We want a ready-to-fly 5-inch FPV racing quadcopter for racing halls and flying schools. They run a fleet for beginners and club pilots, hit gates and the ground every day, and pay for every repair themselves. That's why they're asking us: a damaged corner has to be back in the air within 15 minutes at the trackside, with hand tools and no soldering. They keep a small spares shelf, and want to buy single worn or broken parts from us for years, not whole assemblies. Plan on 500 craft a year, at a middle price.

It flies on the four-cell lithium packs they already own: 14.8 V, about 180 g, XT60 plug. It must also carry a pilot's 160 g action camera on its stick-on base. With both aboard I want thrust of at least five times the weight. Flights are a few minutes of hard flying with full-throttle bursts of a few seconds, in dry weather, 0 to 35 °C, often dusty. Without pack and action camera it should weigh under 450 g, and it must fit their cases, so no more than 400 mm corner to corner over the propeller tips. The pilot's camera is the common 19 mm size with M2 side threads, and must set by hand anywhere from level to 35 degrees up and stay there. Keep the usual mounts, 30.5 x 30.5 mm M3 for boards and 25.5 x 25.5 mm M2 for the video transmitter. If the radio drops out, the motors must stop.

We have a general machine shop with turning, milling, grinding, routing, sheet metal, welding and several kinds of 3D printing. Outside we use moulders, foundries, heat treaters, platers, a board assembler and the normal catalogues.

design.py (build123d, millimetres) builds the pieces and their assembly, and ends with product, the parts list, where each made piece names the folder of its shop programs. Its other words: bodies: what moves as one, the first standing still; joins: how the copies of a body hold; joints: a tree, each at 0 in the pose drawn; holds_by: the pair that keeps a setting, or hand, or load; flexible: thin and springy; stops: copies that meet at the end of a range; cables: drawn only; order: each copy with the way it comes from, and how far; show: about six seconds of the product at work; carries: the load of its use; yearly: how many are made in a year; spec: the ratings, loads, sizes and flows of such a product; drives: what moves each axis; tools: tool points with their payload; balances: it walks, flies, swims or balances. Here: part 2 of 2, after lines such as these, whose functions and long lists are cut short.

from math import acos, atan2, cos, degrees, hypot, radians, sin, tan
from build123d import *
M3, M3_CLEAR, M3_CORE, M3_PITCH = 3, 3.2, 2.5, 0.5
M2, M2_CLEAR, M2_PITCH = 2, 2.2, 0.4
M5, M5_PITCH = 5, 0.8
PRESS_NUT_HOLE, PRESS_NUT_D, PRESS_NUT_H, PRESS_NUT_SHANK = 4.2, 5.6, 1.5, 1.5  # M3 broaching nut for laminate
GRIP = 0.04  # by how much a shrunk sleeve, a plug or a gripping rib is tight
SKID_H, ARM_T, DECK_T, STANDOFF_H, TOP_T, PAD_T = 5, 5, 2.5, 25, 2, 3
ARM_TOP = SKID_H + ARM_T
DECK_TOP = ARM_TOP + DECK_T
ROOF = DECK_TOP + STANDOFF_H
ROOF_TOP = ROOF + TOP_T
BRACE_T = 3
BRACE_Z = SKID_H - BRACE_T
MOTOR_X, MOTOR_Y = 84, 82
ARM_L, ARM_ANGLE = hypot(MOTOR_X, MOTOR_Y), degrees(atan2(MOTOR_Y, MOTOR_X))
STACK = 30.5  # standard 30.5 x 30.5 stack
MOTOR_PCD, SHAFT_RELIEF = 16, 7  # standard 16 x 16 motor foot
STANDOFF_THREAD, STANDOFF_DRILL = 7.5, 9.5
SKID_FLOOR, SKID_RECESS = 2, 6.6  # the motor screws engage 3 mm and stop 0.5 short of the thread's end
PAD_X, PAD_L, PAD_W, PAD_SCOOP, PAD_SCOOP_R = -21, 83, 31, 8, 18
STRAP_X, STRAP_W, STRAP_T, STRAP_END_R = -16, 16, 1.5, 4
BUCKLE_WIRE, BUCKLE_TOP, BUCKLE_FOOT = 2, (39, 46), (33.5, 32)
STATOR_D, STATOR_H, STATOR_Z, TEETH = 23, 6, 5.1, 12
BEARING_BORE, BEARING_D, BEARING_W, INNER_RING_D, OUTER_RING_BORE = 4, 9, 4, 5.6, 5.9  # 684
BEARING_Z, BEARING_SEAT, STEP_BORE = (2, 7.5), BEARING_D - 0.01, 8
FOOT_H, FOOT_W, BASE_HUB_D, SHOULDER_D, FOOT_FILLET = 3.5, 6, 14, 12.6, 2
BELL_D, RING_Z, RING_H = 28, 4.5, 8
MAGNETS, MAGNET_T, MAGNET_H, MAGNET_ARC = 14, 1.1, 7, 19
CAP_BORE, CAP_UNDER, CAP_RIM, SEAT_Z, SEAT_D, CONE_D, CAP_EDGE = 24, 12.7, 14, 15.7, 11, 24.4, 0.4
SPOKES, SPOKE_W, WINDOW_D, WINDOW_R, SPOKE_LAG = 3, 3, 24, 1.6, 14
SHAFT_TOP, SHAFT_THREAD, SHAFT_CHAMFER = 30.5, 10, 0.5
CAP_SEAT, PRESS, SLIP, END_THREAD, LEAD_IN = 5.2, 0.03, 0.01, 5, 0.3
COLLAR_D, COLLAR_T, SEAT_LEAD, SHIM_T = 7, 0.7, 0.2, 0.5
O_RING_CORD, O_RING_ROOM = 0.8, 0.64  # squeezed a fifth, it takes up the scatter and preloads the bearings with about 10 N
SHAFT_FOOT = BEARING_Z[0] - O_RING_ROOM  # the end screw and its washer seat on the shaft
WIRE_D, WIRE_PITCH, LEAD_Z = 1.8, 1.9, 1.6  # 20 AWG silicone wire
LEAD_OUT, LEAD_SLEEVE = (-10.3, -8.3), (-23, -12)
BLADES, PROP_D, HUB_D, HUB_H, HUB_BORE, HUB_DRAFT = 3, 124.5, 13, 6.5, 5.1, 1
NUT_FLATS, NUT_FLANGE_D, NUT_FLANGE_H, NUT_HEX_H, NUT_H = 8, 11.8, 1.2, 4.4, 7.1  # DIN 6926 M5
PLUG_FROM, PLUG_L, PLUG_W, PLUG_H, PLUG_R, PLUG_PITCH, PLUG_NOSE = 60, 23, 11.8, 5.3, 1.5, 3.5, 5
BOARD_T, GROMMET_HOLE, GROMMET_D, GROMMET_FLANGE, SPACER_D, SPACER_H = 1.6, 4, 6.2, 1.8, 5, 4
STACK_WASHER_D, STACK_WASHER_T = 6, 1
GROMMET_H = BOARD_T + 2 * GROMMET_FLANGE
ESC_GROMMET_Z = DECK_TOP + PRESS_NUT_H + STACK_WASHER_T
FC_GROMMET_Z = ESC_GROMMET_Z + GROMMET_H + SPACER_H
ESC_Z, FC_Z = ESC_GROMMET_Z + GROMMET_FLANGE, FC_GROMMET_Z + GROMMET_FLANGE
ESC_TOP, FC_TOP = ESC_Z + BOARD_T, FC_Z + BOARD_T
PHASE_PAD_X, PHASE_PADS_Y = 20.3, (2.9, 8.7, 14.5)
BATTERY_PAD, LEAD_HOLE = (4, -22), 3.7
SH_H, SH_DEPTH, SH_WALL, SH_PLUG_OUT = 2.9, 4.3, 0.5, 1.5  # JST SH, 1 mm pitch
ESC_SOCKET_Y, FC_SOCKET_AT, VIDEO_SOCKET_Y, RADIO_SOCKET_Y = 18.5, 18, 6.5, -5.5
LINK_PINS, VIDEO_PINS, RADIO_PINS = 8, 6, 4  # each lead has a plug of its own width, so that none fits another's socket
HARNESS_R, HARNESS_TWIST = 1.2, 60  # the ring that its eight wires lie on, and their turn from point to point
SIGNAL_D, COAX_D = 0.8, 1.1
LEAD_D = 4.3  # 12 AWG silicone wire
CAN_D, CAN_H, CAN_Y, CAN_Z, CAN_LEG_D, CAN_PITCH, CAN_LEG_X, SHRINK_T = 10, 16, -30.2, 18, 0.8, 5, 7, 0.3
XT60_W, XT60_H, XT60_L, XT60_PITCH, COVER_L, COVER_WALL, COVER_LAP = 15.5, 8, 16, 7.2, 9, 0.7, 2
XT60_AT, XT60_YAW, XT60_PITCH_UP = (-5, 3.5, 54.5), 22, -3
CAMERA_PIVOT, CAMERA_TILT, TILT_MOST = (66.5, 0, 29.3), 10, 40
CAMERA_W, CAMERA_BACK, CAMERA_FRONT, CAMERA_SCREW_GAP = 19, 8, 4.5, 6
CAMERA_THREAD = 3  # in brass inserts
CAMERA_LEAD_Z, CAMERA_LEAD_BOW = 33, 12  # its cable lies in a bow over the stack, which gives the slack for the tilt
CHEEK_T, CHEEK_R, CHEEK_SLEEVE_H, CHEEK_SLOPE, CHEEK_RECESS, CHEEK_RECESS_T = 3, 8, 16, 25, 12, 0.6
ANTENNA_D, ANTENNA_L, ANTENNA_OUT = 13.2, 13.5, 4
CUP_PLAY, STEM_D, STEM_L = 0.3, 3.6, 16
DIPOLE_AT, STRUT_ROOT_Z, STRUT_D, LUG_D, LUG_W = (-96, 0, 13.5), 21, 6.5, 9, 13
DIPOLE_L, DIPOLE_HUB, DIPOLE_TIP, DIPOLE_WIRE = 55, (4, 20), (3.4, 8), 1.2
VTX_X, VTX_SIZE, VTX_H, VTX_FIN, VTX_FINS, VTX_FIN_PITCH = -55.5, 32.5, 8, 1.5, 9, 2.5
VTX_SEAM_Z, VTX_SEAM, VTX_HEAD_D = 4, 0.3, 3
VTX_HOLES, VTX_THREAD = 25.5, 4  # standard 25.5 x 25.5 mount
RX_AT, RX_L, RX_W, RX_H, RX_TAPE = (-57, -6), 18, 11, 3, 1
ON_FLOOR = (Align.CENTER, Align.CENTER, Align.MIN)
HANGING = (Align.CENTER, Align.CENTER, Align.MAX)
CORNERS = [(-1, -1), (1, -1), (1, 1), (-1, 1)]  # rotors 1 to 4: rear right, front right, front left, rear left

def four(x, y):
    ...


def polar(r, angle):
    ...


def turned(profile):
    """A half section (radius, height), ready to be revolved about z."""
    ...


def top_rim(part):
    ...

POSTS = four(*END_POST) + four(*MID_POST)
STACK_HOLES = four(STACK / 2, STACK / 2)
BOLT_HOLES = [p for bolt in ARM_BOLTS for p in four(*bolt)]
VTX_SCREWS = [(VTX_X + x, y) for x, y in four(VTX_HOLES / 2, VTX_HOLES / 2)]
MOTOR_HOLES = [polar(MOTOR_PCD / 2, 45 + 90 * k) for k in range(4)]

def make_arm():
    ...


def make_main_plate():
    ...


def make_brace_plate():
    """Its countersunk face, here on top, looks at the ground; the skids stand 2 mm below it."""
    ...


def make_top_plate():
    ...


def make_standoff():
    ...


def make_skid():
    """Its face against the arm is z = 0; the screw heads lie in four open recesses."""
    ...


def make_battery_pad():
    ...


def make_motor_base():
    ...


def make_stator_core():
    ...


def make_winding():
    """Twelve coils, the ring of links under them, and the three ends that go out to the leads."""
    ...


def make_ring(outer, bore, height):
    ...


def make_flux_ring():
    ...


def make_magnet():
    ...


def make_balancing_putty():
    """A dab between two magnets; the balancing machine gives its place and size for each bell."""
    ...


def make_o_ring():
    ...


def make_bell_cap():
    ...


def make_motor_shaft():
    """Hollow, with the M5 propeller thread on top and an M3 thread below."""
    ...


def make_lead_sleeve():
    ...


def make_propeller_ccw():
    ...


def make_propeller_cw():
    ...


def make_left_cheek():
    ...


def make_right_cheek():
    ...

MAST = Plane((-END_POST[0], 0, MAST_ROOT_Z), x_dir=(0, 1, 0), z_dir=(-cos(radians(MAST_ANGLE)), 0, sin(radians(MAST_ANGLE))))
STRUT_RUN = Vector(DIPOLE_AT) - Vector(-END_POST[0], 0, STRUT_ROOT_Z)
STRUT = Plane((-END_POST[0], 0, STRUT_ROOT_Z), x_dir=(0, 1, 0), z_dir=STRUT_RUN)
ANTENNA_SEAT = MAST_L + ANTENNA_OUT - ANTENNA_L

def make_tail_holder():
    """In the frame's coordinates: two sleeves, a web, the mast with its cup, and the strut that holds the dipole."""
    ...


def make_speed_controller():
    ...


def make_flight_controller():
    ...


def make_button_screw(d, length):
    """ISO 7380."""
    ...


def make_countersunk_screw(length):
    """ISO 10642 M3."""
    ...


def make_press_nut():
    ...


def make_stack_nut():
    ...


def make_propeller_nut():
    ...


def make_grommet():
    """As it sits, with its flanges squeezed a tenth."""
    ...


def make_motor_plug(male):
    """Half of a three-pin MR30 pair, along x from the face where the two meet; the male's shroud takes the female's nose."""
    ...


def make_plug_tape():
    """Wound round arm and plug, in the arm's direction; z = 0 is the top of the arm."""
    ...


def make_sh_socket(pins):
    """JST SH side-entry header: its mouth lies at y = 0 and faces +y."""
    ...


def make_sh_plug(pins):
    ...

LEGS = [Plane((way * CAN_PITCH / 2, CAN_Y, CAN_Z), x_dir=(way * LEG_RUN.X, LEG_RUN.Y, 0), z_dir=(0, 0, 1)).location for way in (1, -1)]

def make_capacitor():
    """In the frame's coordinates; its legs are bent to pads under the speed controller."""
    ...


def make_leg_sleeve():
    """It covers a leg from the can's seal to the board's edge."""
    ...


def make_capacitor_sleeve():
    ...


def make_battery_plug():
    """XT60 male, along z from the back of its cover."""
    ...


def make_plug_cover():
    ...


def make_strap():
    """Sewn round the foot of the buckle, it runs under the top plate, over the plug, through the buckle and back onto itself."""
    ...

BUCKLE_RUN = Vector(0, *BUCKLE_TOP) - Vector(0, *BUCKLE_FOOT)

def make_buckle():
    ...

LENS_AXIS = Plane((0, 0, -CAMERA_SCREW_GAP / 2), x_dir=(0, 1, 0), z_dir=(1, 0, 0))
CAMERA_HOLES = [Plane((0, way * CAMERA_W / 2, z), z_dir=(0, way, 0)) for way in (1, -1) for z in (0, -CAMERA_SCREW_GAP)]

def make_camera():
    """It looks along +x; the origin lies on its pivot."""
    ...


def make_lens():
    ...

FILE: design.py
def make_transmitter():
    with BuildPart() as case:
        with BuildSketch():
            RectangleRounded(VTX_SIZE, VTX_SIZE, 2)
        extrude(amount=VTX_H)
        chamfer(top_rim(case), 0.5)
        with BuildSketch(Plane.XY.offset(VTX_SEAM_Z)):
            Rectangle(2 * VTX_SIZE, 2 * VTX_SIZE)
            RectangleRounded(VTX_SIZE - 2 * VTX_SEAM, VTX_SIZE - 2 * VTX_SEAM, 2 - VTX_SEAM, mode=Mode.SUBTRACT)
        extrude(amount=VTX_SEAM, mode=Mode.SUBTRACT)  # between its two covers
        with Locations((0, 0, VTX_H)):
            with GridLocations(0, VTX_FIN_PITCH, 1, VTX_FINS):
                Box(VTX_SIZE - 8, 1.2, VTX_FIN, align=ON_FLOOR)
            with GridLocations(0, VTX_FIN_PITCH * (VTX_FINS + 1), 1, 2):
                Box(VTX_HOLES - 6, 1.2, VTX_FIN, align=ON_FLOOR)
            with GridLocations(VTX_HOLES, VTX_HOLES, 2, 2):
                Hole(3.8 / 2, 1.5)
                with Locations((0, 0, -0.3)):
                    Cylinder(VTX_HEAD_D / 2, 1.2, align=HANGING)  # the covers' screws
                    for angle in (0, 90):
                        Box(0.6 * VTX_HEAD_D, 0.4, 1.2, rotation=(0, 0, angle), mode=Mode.SUBTRACT)
        with GridLocations(VTX_HOLES, VTX_HOLES, 2, 2):
            Cylinder(M2 / 2, VTX_THREAD + 0.8, align=ON_FLOOR, mode=Mode.SUBTRACT)
        with Locations((2, -VTX_SIZE / 2, VTX_H - 2)):
            Box(8.5, 6, 2, mode=Mode.SUBTRACT)  # service socket
        with Locations((VTX_SIZE / 2 - 3, -VTX_SIZE / 2, 0)):
            Box(8, 2, 3.5, mode=Mode.SUBTRACT)
    return case.part


def make_receiver():
    with BuildPart() as receiver:
        Box(RX_L, RX_W, 1, align=ON_FLOOR)
        with Locations((1.5, 0, 1)):
            Box(RX_L - 8, RX_W - 1, RX_H - 1, align=ON_FLOOR)  # shield
        with Locations((2.2 - RX_L / 2, 0, 1)):
            Cylinder(1.2, RX_H - 1.3, align=ON_FLOOR)  # U.FL socket
    return receiver.part


def make_receiver_sleeve():
    with BuildPart() as sleeve:
        with BuildSketch(Plane.YZ):
            with Locations((0, RX_H / 2)):
                RectangleRounded(RX_W + 2 * SHRINK_T, RX_H + 2 * SHRINK_T, SHRINK_T)
                Rectangle(RX_W - GRIP, RX_H, mode=Mode.SUBTRACT)
        extrude(amount=RX_L / 2 + 0.5, both=True)
    return sleeve.part


def make_receiver_tape():
    with BuildPart() as tape:
        Box(RX_L - 2, RX_W - 1, RX_TAPE, align=ON_FLOOR)
    return tape.part


def make_video_antenna():
    with BuildPart() as antenna:
        Cylinder(ANTENNA_D / 2, ANTENNA_L, align=ON_FLOOR)
        fillet(top_rim(antenna), 1.2)
    return antenna.part


def make_antenna_stem():
    """The rubber sleeve round the lead under the antenna's cap."""
    with BuildPart() as stem:
        Cylinder(STEM_D / 2, STEM_L, align=HANGING)
        chamfer(stem.edges().sort_by(Axis.Z)[0], 0.5)
    return stem.part


def make_dipole():
    (hub_d, hub_l), (tip_d, tip_l), wire, end = DIPOLE_HUB, DIPOLE_TIP, DIPOLE_WIRE / 2, DIPOLE_L / 2
    half = [(hub_d / 2, hub_l / 2 - 2), (wire + 0.4, hub_l / 2), (wire, hub_l / 2), (wire, end - tip_l), (tip_d / 2, end - tip_l + 1.2), (tip_d / 2, end - 1), (tip_d / 4, end), (0, end)]
    with BuildPart() as dipole:
        revolve(turned([(r, -z) for r, z in reversed(half)] + half))
    return dipole.part


# ======== Places
HANDS = [-1, 1, -1, 1]  # 1 is anticlockwise from above
BLADE_ANGLES = [-2, 60, 61, -1]
FLIP = Rot(180, 0, 0)
ARMS = [Pos(0, 0, ARM_TOP) * Rot(0, 0, degrees(atan2(sy * MOTOR_Y, sx * MOTOR_X))) for sx, sy in CORNERS]
STATORS = [arm * Pos(ARM_L, 0, 0) for arm in ARMS]
ROTORS = [Pos(x, y, ARM_TOP) * Rot(0, 0, angle) for (x, y), angle in zip(four(MOTOR_X, MOTOR_Y), BLADE_ANGLES)]
BELLS = [place * Rot(0, 0, -SPOKE_LAG) for place in ROTORS]
POLES = [Pos(0, 0, RING_Z) * Rot(0, 0, 360 / MAGNETS * k) for k in range(MAGNETS)]
PLUGS = [arm * Pos(PLUG_FROM + PLUG_L / 2, 0, PLUG_H / 2) for arm in ARMS]
CAMERA = Pos(CAMERA_PIVOT) * Rot(0, -CAMERA_TILT, 0)
XT60 = Pos(XT60_AT) * Rot(0, 0, XT60_YAW) * Rot(XT60_PITCH_UP - 90, 0, 0)
RX_TAPE_Z = DECK_TOP + VTX_H + VTX_FIN
RECEIVER = Pos(*RX_AT, RX_TAPE_Z + RX_TAPE + SHRINK_T)
LINK_SOCKETS = [Pos(0, ESC_SOCKET_Y, ESC_TOP), Pos(FC_SOCKET_AT, 0, FC_TOP) * Rot(0, 0, -90)]
VIDEO_SOCKET, RADIO_SOCKET = [Pos(-FC_SOCKET_AT, y, FC_TOP) * Rot(0, 0, 90) for y in (VIDEO_SOCKET_Y, RADIO_SOCKET_Y)]

if __name__ == "__main__":
    arm, standoff, skid, press_nut, grommet, stack_nut = make_arm(), make_standoff(), make_skid(), make_press_nut(), make_grommet(), make_stack_nut()
    base, core, winding, lead_sleeve = make_motor_base(), make_stator_core(), make_winding(), make_lead_sleeve()
    cap, ring, magnet, shaft, propeller_nut = make_bell_cap(), make_flux_ring(), make_magnet(), make_motor_shaft(), make_propeller_nut()
    outer_ring, inner_ring = make_ring(BEARING_D, OUTER_RING_BORE, BEARING_W), make_ring(INNER_RING_D, BEARING_BORE, BEARING_W)
    shim, spacer, stack_washer = make_ring(INNER_RING_D, M3_CLEAR, SHIM_T), make_ring(SPACER_D, M3_CLEAR, SPACER_H), make_ring(STACK_WASHER_D, M3_CLEAR, STACK_WASHER_T)
    propeller = {1: make_propeller_ccw(), -1: make_propeller_cw()}
    motor_plug, motor_socket, plug_tape = make_motor_plug(True), make_motor_plug(False), make_plug_tape()
    m3 = {length: make_button_screw(M3, length) for length in (4, 8, 10)}
    sunk = {length: make_countersunk_screw(length) for length in (12, 32)}
    o_ring, putty, leg_sleeve = make_o_ring(), make_balancing_putty(), make_leg_sleeve()
    m2 = {length: make_button_screw(M2, length) for length in (5, 6)}
    sh_socket, sh_plug = ({pins: make(pins) for pins in (LINK_PINS, VIDEO_PINS, RADIO_PINS)} for make in (make_sh_socket, make_sh_plug))
    buckle_place = Plane(Vector(STRAP_X, *BUCKLE_FOOT) + BUCKLE_RUN / 2, x_dir=(1, 0, 0), z_dir=Vector(1, 0, 0).cross(BUCKLE_RUN)).location

    assembly = Compound(children=[
        Pos(0, 0, ARM_TOP) * make_main_plate(),  # Main plate-1
        Pos(0, 0, BRACE_Z + BRACE_T) * FLIP * make_brace_plate(),  # Brace plate-1
        Pos(0, 0, ROOF) * make_top_plate(),  # Top plate-1
        *[place * Pos(0, 0, -ARM_T / 2) * Rot(180 * (sx == sy), 0, 0) * arm for place, (sx, sy) in zip(ARMS, CORNERS)],  # Arm
        *[Pos(x, y, DECK_TOP) * press_nut for x, y in STACK_HOLES + BOLT_HOLES],  # Press nut
        *[Pos(x, y, BRACE_Z) * FLIP * sunk[12] for x, y in BOLT_HOLES],  # Arm screw
        *[Pos(x, y, BRACE_Z) * FLIP * sunk[32] for x, y in STACK_HOLES],  # Stack screw
        *[Pos(x, y, DECK_TOP) * standoff for x, y in POSTS],  # Standoff
        *[Pos(x, y, ARM_TOP) * FLIP * m3[8] for x, y in POSTS],  # Standoff screw
        *[Pos(x, y, ROOF_TOP) * m3[8] for x, y in POSTS],  # Standoff screw
        *[place * Pos(0, 0, -ARM_T) * skid for place in STATORS],  # Skid
        *[place * Pos(x, y, -ARM_T - SKID_FLOOR) * FLIP * m3[10] for place in STATORS for x, y in MOTOR_HOLES],  # Motor screw
        *[place * base for place in STATORS],  # Motor base
        *[place * Pos(0, 0, STATOR_Z) * core for place in STATORS],  # Stator core
        *[place * Pos(0, 0, STATOR_Z) * winding for place in STATORS],  # Stator winding
        *[place * Pos(LEAD_SLEEVE[0], 0, LEAD_Z) * lead_sleeve for place in STATORS],  # Lead sleeve
        *[place * Pos(0, 0, z) * outer_ring for place in STATORS for z in BEARING_Z],  # Bearing outer ring
        *[place * Pos(0, 0, z) * inner_ring for place in ROTORS for z in BEARING_Z],  # Bearing inner ring
        *[place * shaft for place in ROTORS],  # Motor shaft
        *[place * cap for place in BELLS],  # Bell cap
        *[place * Pos(0, 0, RING_Z) * ring for place in ROTORS],  # Flux ring
        *[place * pole * magnet for place in BELLS for pole in POLES[0::2]],  # Rotor magnet
        *[place * pole * magnet for place in BELLS for pole in POLES[1::2]],  # South magnet
        *[place * POLES[0] * Rot(0, 0, 180 / MAGNETS) * putty for place in BELLS],  # Balancing putty
        *[place * Pos(0, 0, SHAFT_FOOT + O_RING_ROOM / 2) * o_ring for place in ROTORS],  # Preload ring
        *[place * Pos(0, 0, SHAFT_FOOT - SHIM_T) * shim for place in ROTORS],  # Shaft washer
        *[place * Pos(0, 0, SHAFT_FOOT - SHIM_T) * FLIP * m3[4] for place in ROTORS],  # Shaft screw
        *[place * Pos(0, 0, SEAT_Z) * propeller[-1] for place in ROTORS[0::2]],  # Propeller CW
        *[place * Pos(0, 0, SEAT_Z) * propeller[1] for place in ROTORS[1::2]],  # Propeller CCW
        *[place * Pos(0, 0, SEAT_Z + HUB_H) * propeller_nut for place in ROTORS],  # Propeller nut
        *[place * motor_plug for place in PLUGS],  # Motor plug
        *[place * motor_socket for place in PLUGS],  # Motor socket
        *[place * plug_tape for place in ARMS],  # Plug tape
        *[Pos(x, y, DECK_TOP + PRESS_NUT_H) * stack_washer for x, y in STACK_HOLES],  # Stack washer
        *[Pos(x, y, z) * grommet for z in (ESC_GROMMET_Z, FC_GROMMET_Z) for x, y in STACK_HOLES],  # Grommet
        Pos(0, 0, ESC_Z) * make_speed_controller(),  # Speed controller-1
        *[Pos(x, y, ESC_GROMMET_Z + GROMMET_H) * spacer for x, y in STACK_HOLES],  # Stack spacer
        Pos(0, 0, FC_Z) * make_flight_controller(),  # Flight controller-1
        *[Pos(x, y, FC_GROMMET_Z + GROMMET_H) * stack_nut for x, y in STACK_HOLES],  # Stack nut
        *[place * sh_socket[LINK_PINS] for place in LINK_SOCKETS],  # Link socket
        *[place * sh_plug[LINK_PINS] for place in LINK_SOCKETS],  # Link plug
        VIDEO_SOCKET * sh_socket[VIDEO_PINS],  # Video socket-1
        VIDEO_SOCKET * sh_plug[VIDEO_PINS],  # Video plug-1
        RADIO_SOCKET * sh_socket[RADIO_PINS],  # Serial socket-1
        RADIO_SOCKET * sh_plug[RADIO_PINS],  # Serial plug-1
        make_capacitor(),  # Capacitor-1
        *[place * leg_sleeve for place in LEGS],  # Leg sleeve
        make_capacitor_sleeve(),  # Capacitor sleeve-1
        XT60 * make_battery_plug(),  # Battery plug-1
        XT60 * make_plug_cover(),  # Plug cover-1
        make_left_cheek(),  # Left cheek-1
        make_right_cheek(),  # Right cheek-1
        CAMERA * make_camera(),  # Camera-1
        CAMERA * LENS_AXIS.location * make_lens(),  # Camera lens-1
        *[CAMERA * hole.offset(CHEEK_T - CHEEK_RECESS_T).location * m2[5] for hole in CAMERA_HOLES],  # Camera screw
        Pos(VTX_X, 0, DECK_TOP) * make_transmitter(),  # Video transmitter-1
        *[Pos(x, y, ARM_TOP) * FLIP * m2[6] for x, y in VTX_SCREWS],  # Transmitter screw
        Pos(*RX_AT, RX_TAPE_Z) * make_receiver_tape(),  # Receiver tape-1
        RECEIVER * make_receiver(),  # Receiver-1
        RECEIVER * make_receiver_sleeve(),  # Receiver sleeve-1
        make_tail_holder(),  # Tail holder-1
        MAST.offset(ANTENNA_SEAT).location * make_video_antenna(),  # Video antenna-1
        MAST.offset(ANTENNA_SEAT).location * make_antenna_stem(),  # Antenna stem-1
        Pos(DIPOLE_AT) * Rot(90, 0, 0) * make_dipole(),  # Receiver antenna-1
        Pos(PAD_X, 0, ROOF_TOP) * make_battery_pad(),  # Battery pad-1
        Pos(STRAP_X, 0, 0) * make_strap(),  # Battery strap-1
        buckle_place * make_buckle(),  # Strap buckle-1
    ])


# ======== Product
def copies(name, count, first=1):
    return [f"{name}-{k}" for k in range(first, first + count)]


def thread(male, d, pitch, start, end):
    return {"male": male, "d": d, "pitch": pitch, "from": list(start), "to": list(end)}


def via(place, point, way, body="frame"):
    """A point of a cable's way and its direction there, given in a part's own coordinates."""
    at = (place * Pos(point)).position
    return [body, [round(v, 2) for v in at], [round(v, 3) for v in ((place * Pos(Vector(point) + Vector(way))).position - at).normalized()]]


def cable(d, colour, *through):
    return {"d": d, "finish": f"{colour} rubber", "through": list(through)}


FRAME = Location()
ROTOR_NAMES = ["rear right rotor", "front right rotor", "front left rotor", "rear left rotor"]
PROPELLERS = ["Propeller CW-1", "Propeller CCW-1", "Propeller CW-2", "Propeller CCW-2"]
UP, DOWN = [0, 0, 1], [0, 0, -1]
CARBON = {"material": "phenolic laminate", "finish": "#262628 plastic"}
BLUE_PRINT = {"material": "PETG", "finish": "#0a6fe0 plastic"}


def motor_leads(k):
    """Three wires from the winding of motor k to its plug, and three from the socket to the speed controller."""
    sx, sy = CORNERS[k]
    leads = []
    for n in (-1, 0, 1):  # -1 lies on the side of the arm that faces outward
        across = -n * sx * sy
        leads.append(cable(WIRE_D, "black", via(STATORS[k], (LEAD_OUT[0], across * WIRE_PITCH, LEAD_Z), (-1, 0, 0)),
                           via(STATORS[k], (LEAD_SLEEVE[0], across * WIRE_PITCH, LEAD_Z), (-1, 0, 0)),
                           via(PLUGS[k], (PLUG_L / 2 - 1, across * PLUG_PITCH, 0), (-1, 0, 0))))
        leads.append(cable(WIRE_D, "black", via(PLUGS[k], (1 - PLUG_L / 2, across * PLUG_PITCH, 0), (-1, 0, 0)),
                           via(ARMS[k], (42, across * WIRE_PITCH, 3), (-1, 0, 0.1)),
                           via(FRAME, (sx * (26.1 + n * WIRE_PITCH), sy * (17.5 - 2.5 * n), 18.5), (-sx * (0.25 - 0.15 * n), -sy, 0.3)),
                           via(FRAME, (sx * PHASE_PAD_X, sy * PHASE_PADS_Y[1 - n], ESC_TOP + WIRE_D / 2), (-sx, -sy * (0.8 - 0.2 * n), -0.1))))
    return leads


def battery_lead(way, colour, *over_edge):
    x, y = way * BATTERY_PAD[0], BATTERY_PAD[1]
    return cable(LEAD_D, colour, via(FRAME, (x, y, ESC_TOP), UP), via(FRAME, (x, y, CAN_Z + CAN_H), UP), via(FRAME, *over_edge),
                 via(XT60, (way * XT60_PITCH / 2, 0, -1), UP), via(XT60, (way * XT60_PITCH / 2, 0, 2), UP))


def from_plug(socket, pin, pins, way=1):
    return via(socket, (pin - (pins - 1) / 2, SH_PLUG_OUT, SH_H / 2), (0, way, 0))


def link_wire(pin, colour):
    """One of eight that run, twisted together, from the left edge of the speed controller round the front left post to the nose of the flight controller."""
    course = [((9, 26, 19.5), (1, 0, 0.1)), ((17, 24, 22), (0.8, -0.45, 0.35)), ((24, 17, 25.5), (0.5, -0.8, 0.3)), ((28, 8, 28), (0, -1, 0.15))]
    planes = [Plane(at, x_dir=Vector(UP).cross(Vector(way)), z_dir=way) for at, way in course]
    return cable(SIGNAL_D, colour, from_plug(LINK_SOCKETS[0], pin, LINK_PINS),
                 *[via(plane.location, (*polar(HARNESS_R, 45 * pin + HARNESS_TWIST * (k - 1)), 0), UP) for k, plane in enumerate(planes)], from_plug(LINK_SOCKETS[1], pin, LINK_PINS, -1))


def magnets(k):
    """Those of rotor k that turn their north pole to the stator, and those between them that turn their south pole."""
    return [copies(name, MAGNETS // 2, k * MAGNETS // 2 + 1) for name in ("Rotor magnet", "South magnet")]


def rotor_parts(k):
    north, south = magnets(k)
    return [f"{name}-{k + 1}" for name in ("Motor shaft", "Bell cap", "Flux ring", "Balancing putty", "Preload ring", "Shaft washer", "Shaft screw", "Propeller nut")] \
        + north + south + copies("Bearing inner ring", 2, 2 * k + 1) + [PROPELLERS[k]]


def motor_joins(k):
    n = k + 1
    return [[f"Stator core-{n}", f"Motor base-{n}", "glue"], [f"Stator winding-{n}", f"Stator core-{n}", "tie"],  # the core sits in a retaining compound that can be pressed apart
            *[[ring, f"Motor base-{n}", "press"] for ring in copies("Bearing outer ring", 2, 2 * k + 1)],
            [f"Motor shaft-{n}", f"Bell cap-{n}", "press"], [f"Flux ring-{n}", f"Bell cap-{n}", "press"],
            *[[magnet, f"Flux ring-{n}", "glue"] for poles in magnets(k) for magnet in poles], [f"Balancing putty-{n}", f"Flux ring-{n}", "glue"],
            [f"Motor plug-{n}", f"Motor socket-{n}", "press"],  # plugged, and held by its sprung contacts
            *[[f"Plug tape-{n}", f"{name}-{n}", "glue"] for name in ("Arm", "Motor plug", "Motor socket")]]


def put(names, way=None, travel=None, **more):
    return {"put": names if isinstance(names, list) else [names], **({"from": [round(v, 3) for v in way], "travel": travel} if way else {}), **more}


def motor_steps(k):
    n = k + 1
    bearing = lambda j: [f"Bearing outer ring-{j}", f"Bearing inner ring-{j}"]
    return [{"group": f"bell {n}", "steps": [put(f"Bell cap-{n}"), put(f"Motor shaft-{n}", DOWN, 25), put(f"Flux ring-{n}", DOWN, 15),
                                             *[put(poles, DOWN, 15) for poles in magnets(k)],
                                             put(f"Balancing putty-{n}", DOWN, 10)]},  # the cured bell is spun and balanced to grade G6.3, 0.03 g mm
            {"group": f"stator {n}", "steps": [put(f"Stator core-{n}"), put(f"Stator winding-{n}", in_place="wound")]},
            {"group": f"motor {n}", "steps": [put(f"Motor base-{n}"), put(bearing(2 * n - 1), DOWN, 12), put(bearing(2 * n), UP, 12), put(f"@stator {n}", UP, 15),
                                              put(f"@bell {n}", UP, 20), put(f"Preload ring-{n}", DOWN, 8), put(f"Shaft washer-{n}", DOWN, 8), put(f"Shaft screw-{n}", DOWN, 10)]},
            put(f"@motor {n}", UP, 20), put(f"Skid-{n}", DOWN, 10), put(copies("Motor screw", 4, 4 * k + 1), DOWN, 15)]


def plug_steps(k):
    n, outward = k + 1, Vector(*four(MOTOR_X, MOTOR_Y)[k]).normalized()
    return [put(f"Lead sleeve-{n}", in_place="threaded"),
            {"group": f"plugs {n}", "steps": [put(f"Motor socket-{n}"), put(f"Motor plug-{n}", tuple(outward), 10)]},
            put(f"@plugs {n}", UP, 10), put(f"Plug tape-{n}", in_place="wound")]


product = {
    "name": "5-inch freestyle FPV quadcopter",
    "yearly": 500,
    "balances": True,
    "pieces": {
        "Main plate": {"folder": "main_plate", **CARBON},
        "Brace plate": {"folder": "brace_plate", **CARBON},
        "Top plate": {"folder": "top_plate", **CARBON},
        "Arm": {"folder": "arm", "material": "FR4", "finish": "#262628 plastic"},  # glass-epoxy laminate, for hard landings
        "Standoff": {"folder": "standoff", "material": "aluminium 6061-T6", "finish": "#0aa5e6 anodised aluminium",
                     "threads": [thread(False, M3, M3_PITCH, (0, 0, 0), (0, 0, STANDOFF_THREAD)), thread(False, M3, M3_PITCH, (0, 0, STANDOFF_H), (0, 0, STANDOFF_H - STANDOFF_THREAD))]},
        "Skid": {"folder": "skid", "material": "PA6-GF30", "finish": "black plastic"},
        "Battery pad": {"folder": "battery_pad", "material": "rubber", "finish": "black rubber"},
        "Motor base": {"folder": "motor_base", "material": "aluminium 7075-T6", "finish": "#55585c anodised aluminium",
                       "threads": [thread(False, M3, M3_PITCH, (x, y, 0), (x, y, FOOT_H)) for x, y in MOTOR_HOLES]},
        "Bell cap": {"folder": "bell_cap", "material": "aluminium 7075-T6", "finish": "#85888c anodised aluminium"},
        "Flux ring": {"folder": "flux_ring", "material": "mild steel S235", "finish": "#1c1c1e paint"},
        "Motor shaft": {"folder": "motor_shaft", "material": "stainless steel 420", "finish": "stainless steel",
                        "threads": [thread(True, M5, M5_PITCH, (0, 0, SHAFT_TOP), (0, 0, SHAFT_TOP - SHAFT_THREAD)),
                                    thread(False, M3, M3_PITCH, (0, 0, SHAFT_FOOT), (0, 0, SHAFT_FOOT + END_THREAD))]},
        "Propeller CW": {"folder": "propeller_cw", "material": "PC", "finish": "clear #6e7074 plastic"},
        "Propeller CCW": {"folder": "propeller_ccw", "material": "PC", "finish": "clear #6e7074 plastic"},
        "Left cheek": {"folder": "left_cheek", **BLUE_PRINT},
        "Right cheek": {"folder": "right_cheek", **BLUE_PRINT},
        "Tail holder": {"folder": "tail_holder", **BLUE_PRINT},
        "Speed controller": {"folder": "speed_controller", "material": "FR4", "finish": "#1a1a1c plastic"},
        "Flight controller": {"folder": "flight_controller", "material": "FR4", "finish": "#1a1a1c plastic"},
        "Press nut": {"bought": "broaching nut M3 with knurled shank, for laminate", "material": "steel", "finish": "blackened steel",
                      "threads": [thread(False, M3, M3_PITCH, (0, 0, -PRESS_NUT_SHANK), (0, 0, PRESS_NUT_H))]},
        "Arm screw": {"bought": "ISO10642 M3x12 with thread lock", "finish": "blackened steel"},
        "Stack screw": {"bought": "ISO10642 M3x32 fully threaded, with thread lock", "finish": "blackened steel"},  # it runs through a press nut close to its head
        "Standoff screw": {"bought": "ISO7380 M3x8 with thread lock", "finish": "blackened steel"},
        "Motor screw": {"bought": "ISO7380 M3x10 with thread lock", "finish": "blackened steel"},
        "Shaft screw": {"bought": "ISO7380 M3x4 with thread lock", "finish": "blackened steel"},
        "Camera screw": {"bought": "button head socket screw M2 x 5 with nylon patch", "material": "steel", "finish": "blackened steel",  # the patch locks by friction, and holds again after the tilt is reset
                         "threads": [thread(True, M2, M2_PITCH, (0, 0, 0), (0, 0, -5))]},
        "Transmitter screw": {"bought": "button head socket screw M2 x 6 with thread lock patch", "material": "steel", "finish": "blackened steel", "threads": [thread(True, M2, M2_PITCH, (0, 0, 0), (0, 0, -6))]},
        "Shaft washer": {"bought": "brass shim washer 3.2 x 5.6 x 0.5", "material": "brass", "finish": "brass"},
        "Preload ring": {"bought": f"ORING {BEARING_BORE}x{O_RING_CORD}", "material": "rubber NBR"},
        "Bearing outer ring": {"bought": "BEARING 684"},
        "Bearing inner ring": {"bought": "BEARING 684"},
        "Stator core": {"bought": "coated stator stack 2306, 12 teeth, 0.2 mm laminations", "material": "electrical steel", "finish": "#4a5238 paint", "grams": 7.5},
        "Stator winding": {"bought": "enamelled copper wire, three-phase motor winding 2450 rpm/V 16.8 V 40 A", "material": "copper", "finish": "#e0c48c paint", "grams": 5.5},
        "Rotor magnet": {"bought": "neodymium arc magnet N52SH 4.1 x 7 x 1.1, north pole inside", "material": "neodymium", "finish": "nickel", "grams": 0.235},
        "South magnet": {"bought": "neodymium arc magnet N52SH 4.1 x 7 x 1.1, south pole inside", "material": "neodymium", "finish": "nickel", "grams": 0.235},
        "Balancing putty": {"bought": "epoxy balancing putty", "material": "resin", "finish": "#2a5cb0 plastic"},
        "Propeller nut": {"bought": "aluminium flange locknut M5 with nylon insert", "material": "aluminium", "finish": "#1e1e20 anodised aluminium", "threads": [thread(False, M5, M5_PITCH, (0, 0, 0), (0, 0, NUT_H))]},
        "Lead sleeve": {"bought": "heat-shrink tube 5 mm", "material": "PVC", "finish": "black rubber", "flexible": True},
        "Motor plug": {"bought": "MR30 three-pin plug, male, 30 A", "material": "PA6", "finish": "#6c6e72 plastic", "grams": 1.3},
        "Motor socket": {"bought": "MR30 three-pin socket, female, 30 A", "material": "PA6", "finish": "#6c6e72 plastic", "grams": 1.3},
        "Plug tape": {"bought": "PVC insulating tape 18 mm", "material": "PVC", "finish": "#2c2c2e plastic", "flexible": True},
        "Grommet": {"bought": "silicone grommet M3 for a 4 mm hole", "material": "silicone", "finish": "#e8c010 rubber"},
        "Stack washer": {"bought": "nylon washer 3.2 x 6 x 1", "material": "PA6", "finish": "#b8b8b8 plastic"},
        "Stack spacer": {"bought": "nylon spacer 3.2 x 5 x 4", "material": "PA6", "finish": "#b8b8b8 plastic"},
        "Stack nut": {"bought": "ISO10511 M3", "material": "aluminium", "finish": "#1e1e20 anodised aluminium"},
        "Link socket": {"bought": "JST SH header SM08B-SRSS-TB", "material": "PA6", "finish": "#eee8d8 plastic"},
        "Link plug": {"bought": "JST SH plug SHR-08V", "material": "PA6", "finish": "white plastic"},
        "Video socket": {"bought": "JST SH header SM06B-SRSS-TB", "material": "PA6", "finish": "#eee8d8 plastic"},
        "Video plug": {"bought": "JST SH plug SHR-06V", "material": "PA6", "finish": "white plastic"},
        "Serial socket": {"bought": "JST SH header SM04B-SRSS-TB", "material": "PA6", "finish": "#eee8d8 plastic"},
        "Serial plug": {"bought": "JST SH plug SHR-04V", "material": "PA6", "finish": "white plastic"},
        "Capacitor": {"bought": "low-ESR electrolytic capacitor 470 uF 35 V", "material": "aluminium", "finish": "#7c8490 anodised aluminium", "grams": 2},
        "Leg sleeve": {"bought": "silicone sleeving 0.8 x 1.4", "material": "silicone", "finish": "clear"},
        "Capacitor sleeve": {"bought": "clear heat-shrink tube 16 mm", "material": "PVC", "finish": "clear", "flexible": True},
        "Battery plug": {"bought": "XT60H battery plug, male, 60 A", "material": "PA6", "finish": "#f5b800 plastic", "grams": 3.5},
        "Plug cover": {"bought": "XT60H battery plug, male, 60 A", "material": "PA6", "finish": "#77797c plastic", "grams": 0.8},

        "Camera": {"bought": "digital FPV micro camera 19 mm, 1 W", "material": "ABS", "finish": "black plastic", "grams": 4.5,
                   "threads": [thread(False, M2, M2_PITCH, hole.origin, hole.offset(-CAMERA_THREAD - 0.8).origin) for hole in CAMERA_HOLES]},
        "Camera lens": {"bought": "digital FPV micro camera 19 mm, 1 W", "material": "glass", "finish": "#3a3a3e plastic", "grams": 2.5},
        "Video transmitter": {"bought": "digital video transmitter 5.8 GHz, 6 to 25 V, 6 W", "material": "aluminium", "finish": "#2e3034 anodised aluminium", "grams": 17.5,
                              "threads": [thread(False, M2, M2_PITCH, (x, y, 0), (x, y, VTX_THREAD + 0.8)) for x, y in four(VTX_HOLES / 2, VTX_HOLES / 2)]},
        "Receiver": {"bought": "radio control receiver 2.4 GHz, 5 V 0.5 W", "material": "FR4", "finish": "nickel", "grams": 0.8},
        "Receiver sleeve": {"bought": "clear heat-shrink tube 10 mm", "material": "PVC", "finish": "clear", "flexible": True},
        "Receiver tape": {"bought": "double-sided foam tape 1 mm", "material": "foam", "finish": "black rubber"},
        "Video antenna": {"bought": "circular polarised antenna 5.8 GHz with U.FL lead", "material": "PC", "finish": "#3c3c3e plastic", "grams": 1.8},
        "Antenna stem": {"bought": "circular polarised antenna 5.8 GHz with U.FL lead", "material": "TPE", "finish": "black rubber", "grams": 0.2},
        "Receiver antenna": {"bought": "T dipole antenna 2.4 GHz with U.FL lead", "material": "TPE", "finish": "black rubber", "grams": 1},
        "Battery strap": {"bought": "hook-and-loop battery strap 16 x 250 with steel buckle", "material": "fabric", "finish": "#2a2a2c fabric", "grams": 4},
        "Strap buckle": {"bought": "hook-and-loop battery strap 16 x 250 with steel buckle", "material": "steel", "finish": "chrome", "grams": 1.7},
    },
    "bodies": {"frame": ["Main plate-1"], **{name: rotor_parts(k) for k, name in enumerate(ROTOR_NAMES)},
               "camera": ["Camera-1", "Camera lens-1", *copies("Camera screw", 4)]},
    "joins": [
        *[[nut, "Main plate-1", "press"] for nut in copies("Press nut", 12)],
        *[join for k in range(4) for join in motor_joins(k)],
        ["Link socket-1", "Speed controller-1", "solder"], ["Capacitor-1", "Speed controller-1", "solder"],
        *[[socket, "Flight controller-1", "solder"] for socket in ("Link socket-2", "Video socket-1", "Serial socket-1")],
        *[[f"{kind} plug-{n}", f"{kind} socket-{n}", "press"] for kind, n in (("Link", 1), ("Link", 2), ("Video", 1), ("Serial", 1))],  # plugged, and held by their ribs and contacts
        ["Capacitor sleeve-1", "Capacitor-1", "clamp"],  # shrunk by heat round the capacitor and both battery leads
        ["Receiver sleeve-1", "Receiver-1", "press"],  # shrunk by heat
        ["Receiver tape-1", "Video transmitter-1", "glue"], ["Receiver tape-1", "Receiver sleeve-1", "glue"],
        *[[mount, f"Standoff-{n}", "press"] for n, mount in enumerate(("Tail holder-1", "Right cheek-1", "Left cheek-1", "Tail holder-1"), 1)],  # pushed on by hand, over their ribs
        ["Antenna stem-1", "Tail holder-1", "press"], ["Receiver antenna-1", "Tail holder-1", "snap"],
        ["Battery pad-1", "Top plate-1", "glue"], ["Battery strap-1", "Top plate-1", "tie"],  # the strap is closed by hook and loop
    ],
    "joints": [
        *[{"name": name, "type": "hinge", "on": "frame", "moves": name, "at": [x, y, ARM_TOP + STATOR_Z + STATOR_H / 2], "axis": UP}
          for name, (x, y) in zip(ROTOR_NAMES, four(MOTOR_X, MOTOR_Y))],
        {"name": "camera tilt", "type": "hinge", "on": "frame", "moves": "camera", "at": list(CAMERA_PIVOT), "axis": [0, -1, 0],
         "range": [-CAMERA_TILT, TILT_MOST - CAMERA_TILT], "holds_by": ["Camera screw-2", "Left cheek-1"]},  # all four screws clamp; a finger resets it
    ],
    "stops": [{"joint": "camera tilt", "at": at, "between": ["Camera screw-2", "Left cheek-1"]} for at in (-CAMERA_TILT, TILT_MOST - CAMERA_TILT)],
    # Direct drive, 3.9 mN m per ampere: 0.10 N m at 26 A, 0.15 N m at 38 A, 30,000 rpm under load.
    # Each rotor lifts about 12 N; the four lift eight times the take-off weight of 593 g. The propellers run unguarded.
    "drives": [{"joint": name, "by": [f"Stator core-{k + 1}", f"Flux ring-{k + 1}"], "rated": 0.1, "peak": 0.15, "speed": 30000 * 6} for k, name in enumerate(ROTOR_NAMES)],
    "tools": [{"on": "Top plate-1", "at": [0, 0, ROOF_TOP], "payload_kg": 0.34}],  # battery 180 g and action camera 160 g
    "carries": [{"on": ["Top plate-1"], "newtons": 30}],  # the payload at full thrust
    # Battery rail: four LiPo cells, 14.8 V (16.8 V full), 25 A mean and 150 A in bursts, by the XT60 plug and two 12 AWG leads to the
    #   speed controller, its capacitor and its 18 V surge clamp. Each motor has its own bridge of six 1 milliohm transistors, which
    #   loses 2 W at 26 A and 4.3 W at 38 A, and three 20 AWG wires with an MR30 pair.
    #   Full throttle lasts seconds: 38 A a motor, which is 31 A in each wire and pin. The flight controller cuts it back after a set time.
    #   The bridges brake the motors and sense the rotors' angles; there are no brakes or encoders.
    #   The fuse that the red lead needs is still missing. The flight controller reads current and voltage, and warns at 3.5 V a cell. The battery is sold apart.
    # 10 V rail: linear regulator on the speed controller, 0.1 A, for the gate drivers; the gates bear 20 V.
    # Link harness, eight wires: battery 1 A, ground, four throttle signals, current reading and telemetry, to the flight controller.
    # 9 V rail: step-down converter on the flight controller, 2 A, by four wires in a six-way plug with a serial port to the video transmitter,
    #   which feeds the camera through the camera's own cable.
    # 5 V rail: step-down converter on the flight controller, 2 A, by four wires in a four-way plug with a serial port to the receiver.
    # 4.5 V rail: two diodes on the flight controller, from the 5 V rail and from USB, which so feeds nothing but that board's logic.
    #   A suppressor array at the USB socket guards its data lines.
    # 3.3 V rails: linear regulators, from 10 V on the speed controller and from 4.5 V on the flight controller, for processors and gyroscope.
    # Stop: the radio's arming switch, or the loss of its signal, shuts all four bridges; pulling the XT60 plug cuts everything.
    "cables": [
        *[lead for k in range(4) for lead in motor_leads(k)],
        battery_lead(1, "#ee2a10", (3.5, -14, 49), (-0.05, 0.85, 0.55)),
        battery_lead(-1, "#2c2c2e", (-4, -15, 48), (-0.1, 0.8, 0.6)),
        *[link_wire(pin, colour) for pin, colour in enumerate(["red", "black", "white", "yellow", "white", "blue", "white", "yellow"])],
        *[cable(SIGNAL_D, colour, from_plug(VIDEO_SOCKET, pin, VIDEO_PINS), via(FRAME, (-29, VIDEO_SOCKET_Y + pin - 2.5, 23), (-0.6, 0, -0.8)),
                via(FRAME, (VTX_X + VTX_SIZE / 2, VIDEO_SOCKET_Y + pin - 2.5, DECK_TOP + VTX_H / 2), (-1, 0, 0)))
          for pin, colour in enumerate(["red", "black", "white", "grey"])],
        *[cable(SIGNAL_D, colour, from_plug(RADIO_SOCKET, pin, RADIO_PINS), via(FRAME, (-34, RADIO_SOCKET_Y - 2 + pin - 1.5, 27.5), (-1, 0, 0)),
                via(RECEIVER, (RX_L / 2 - 1, pin - 1.5, 1 + SIGNAL_D / 2), (-1, 0, 0)))
          for pin, colour in enumerate(["yellow", "white", "red", "black"])],
        cable(2, "black", via(CAMERA, (-CAMERA_BACK, 0, -CAMERA_SCREW_GAP / 2), (-1, 0, 0), "camera"), via(FRAME, (44, 0, 26.5), (-1, 0, 0.45)), via(FRAME, (24, 0, CAMERA_LEAD_Z), (-1, 0, 0)),
              via(FRAME, (2.5, CAMERA_LEAD_BOW, CAMERA_LEAD_Z), (-1, 0, 0)), via(FRAME, (-19, 0, CAMERA_LEAD_Z), (-1, 0, 0)),
              via(FRAME, (-29, 0, 26), (-0.45, 0, -1)), via(FRAME, (VTX_X + VTX_SIZE / 2, 0, DECK_TOP + VTX_H - 2), (-1, 0, 0))),
        cable(COAX_D, "black", via(FRAME, (VTX_X - VTX_SIZE / 2 + 2, 0, DECK_TOP + VTX_H), MAST.z_dir), via(MAST.location, (0, 0, -3), UP), via(MAST.location, (0, 0, ANTENNA_SEAT - STEM_L), UP)),
        cable(COAX_D, "black", via(RECEIVER, (1 - RX_L / 2, 0, 2), (-1, 0, 0)), via(FRAME, (-72.5, -3, 24), (-1, 0.8, -0.4)), via(STRUT.location, (0, 0, -2), UP),
              via(STRUT.location, (0, 0, STRUT_RUN.length - DIPOLE_HUB[0] / 2), UP)),
    ],
    "order": [
        put("Main plate-1"), put(copies("Press nut", 12), UP, 5),
        *[put(arm, DOWN, 10) for arm in copies("Arm", 4)], put("Brace plate-1", DOWN, 10),
        put(copies("Arm screw", 8), DOWN, 15), put(copies("Stack screw", 4), DOWN, 40),
        put(copies("Standoff", 8), UP, 10), put(copies("Standoff screw", 8), DOWN, 15),
        *[step for k in range(4) for step in motor_steps(k)],
        {"group": "capacitor", "steps": [put("Capacitor-1"), put(copies("Leg sleeve", 2), in_place="threaded")]},
        {"group": "speed controller", "steps": [put("Speed controller-1"), put("Link socket-1", UP, 5), put("Link plug-1", [0, 1, 0], 6), put("@capacitor", DOWN, 20),
                                                put("Capacitor sleeve-1", UP, 18), put(copies("Grommet", 4), UP, 8)]},
        put(copies("Stack washer", 4), UP, 25), put("@speed controller", UP, 30), put(copies("Stack spacer", 4), UP, 20),
        *[step for k in range(4) for step in plug_steps(k)],
        {"group": "flight controller", "steps": [put("Flight controller-1"), put(["Link socket-2", "Video socket-1", "Serial socket-1"], UP, 5), put(copies("Grommet", 4, 5), UP, 8)]},
        put("@flight controller", UP, 20), put(copies("Stack nut", 4), UP, 10),
        put("Link plug-2", [1, 0, 0], 6), put(["Video plug-1", "Serial plug-1"], [-1, 0, 0], 6),
        put("Video transmitter-1", UP, 30), put(copies("Transmitter screw", 4), DOWN, 12), put("Receiver tape-1", UP, 20),
        {"group": "receiver", "steps": [put("Receiver-1"), put("Receiver sleeve-1", [1, 0, 0], 22)]}, put("@receiver", UP, 20),
        {"group": "nose", "steps": [put(["Camera-1", "Camera lens-1"]), put("Left cheek-1", [0, 1, 0], 10), put("Right cheek-1", [0, -1, 0], 10),
                                    put(copies("Camera screw", 2), [0, 1, 0], 8), put(copies("Camera screw", 2, 3), [0, -1, 0], 8)]},
        put("@nose", UP, 30),
        {"group": "tail", "steps": [put("Tail holder-1"), put(["Video antenna-1", "Antenna stem-1"], tuple(MAST.z_dir), 30), put("Receiver antenna-1", tuple(STRUT.z_dir), 10)]},
        put("@tail", UP, 30),
        put("Top plate-1", UP, 10), put(copies("Standoff screw", 8, 9), UP, 12), put("Battery pad-1", UP, 10),
        put(["Battery plug-1", "Plug cover-1"], UP, 20),  # it has hung on its leads since they were soldered, and is now bent over the pad
        put("Strap buckle-1", [0, 1, 0], 20), put("Battery strap-1", in_place="threaded"),  # the buckle comes sewn to the strap
        put(PROPELLERS, UP, 20), put(copies("Propeller nut", 4), UP, 12),
    ],
    "show": [
        {"move": {"camera tilt": TILT_MOST - CAMERA_TILT}, "seconds": 0.8},
        {"move": {"camera tilt": 15}, "seconds": 0.5},
        {"move": {name: hand * 360 for name, hand in zip(ROTOR_NAMES, HANDS)}, "seconds": 1.2},
        {"move": {name: hand * 3600 for name, hand in zip(ROTOR_NAMES, HANDS)}, "seconds": 3.5, "steady": True},
    ],
    "spec": {
        "grams": 413,
        "volts": 14.8,
        "watts": 370,  # the mean of a flight
        "mates": [["Main plate-1", f"holes {STACK}"], ["Main plate-1", f"holes {VTX_HOLES}"], ["Arm-1", f"PCD {MOTOR_PCD}"], ["Motor shaft-1", "M5"]],
        "loads": [{"on": name, "newtons": 13, "way": UP} for name in copies("Motor shaft", 4)],  # full thrust
    },
}
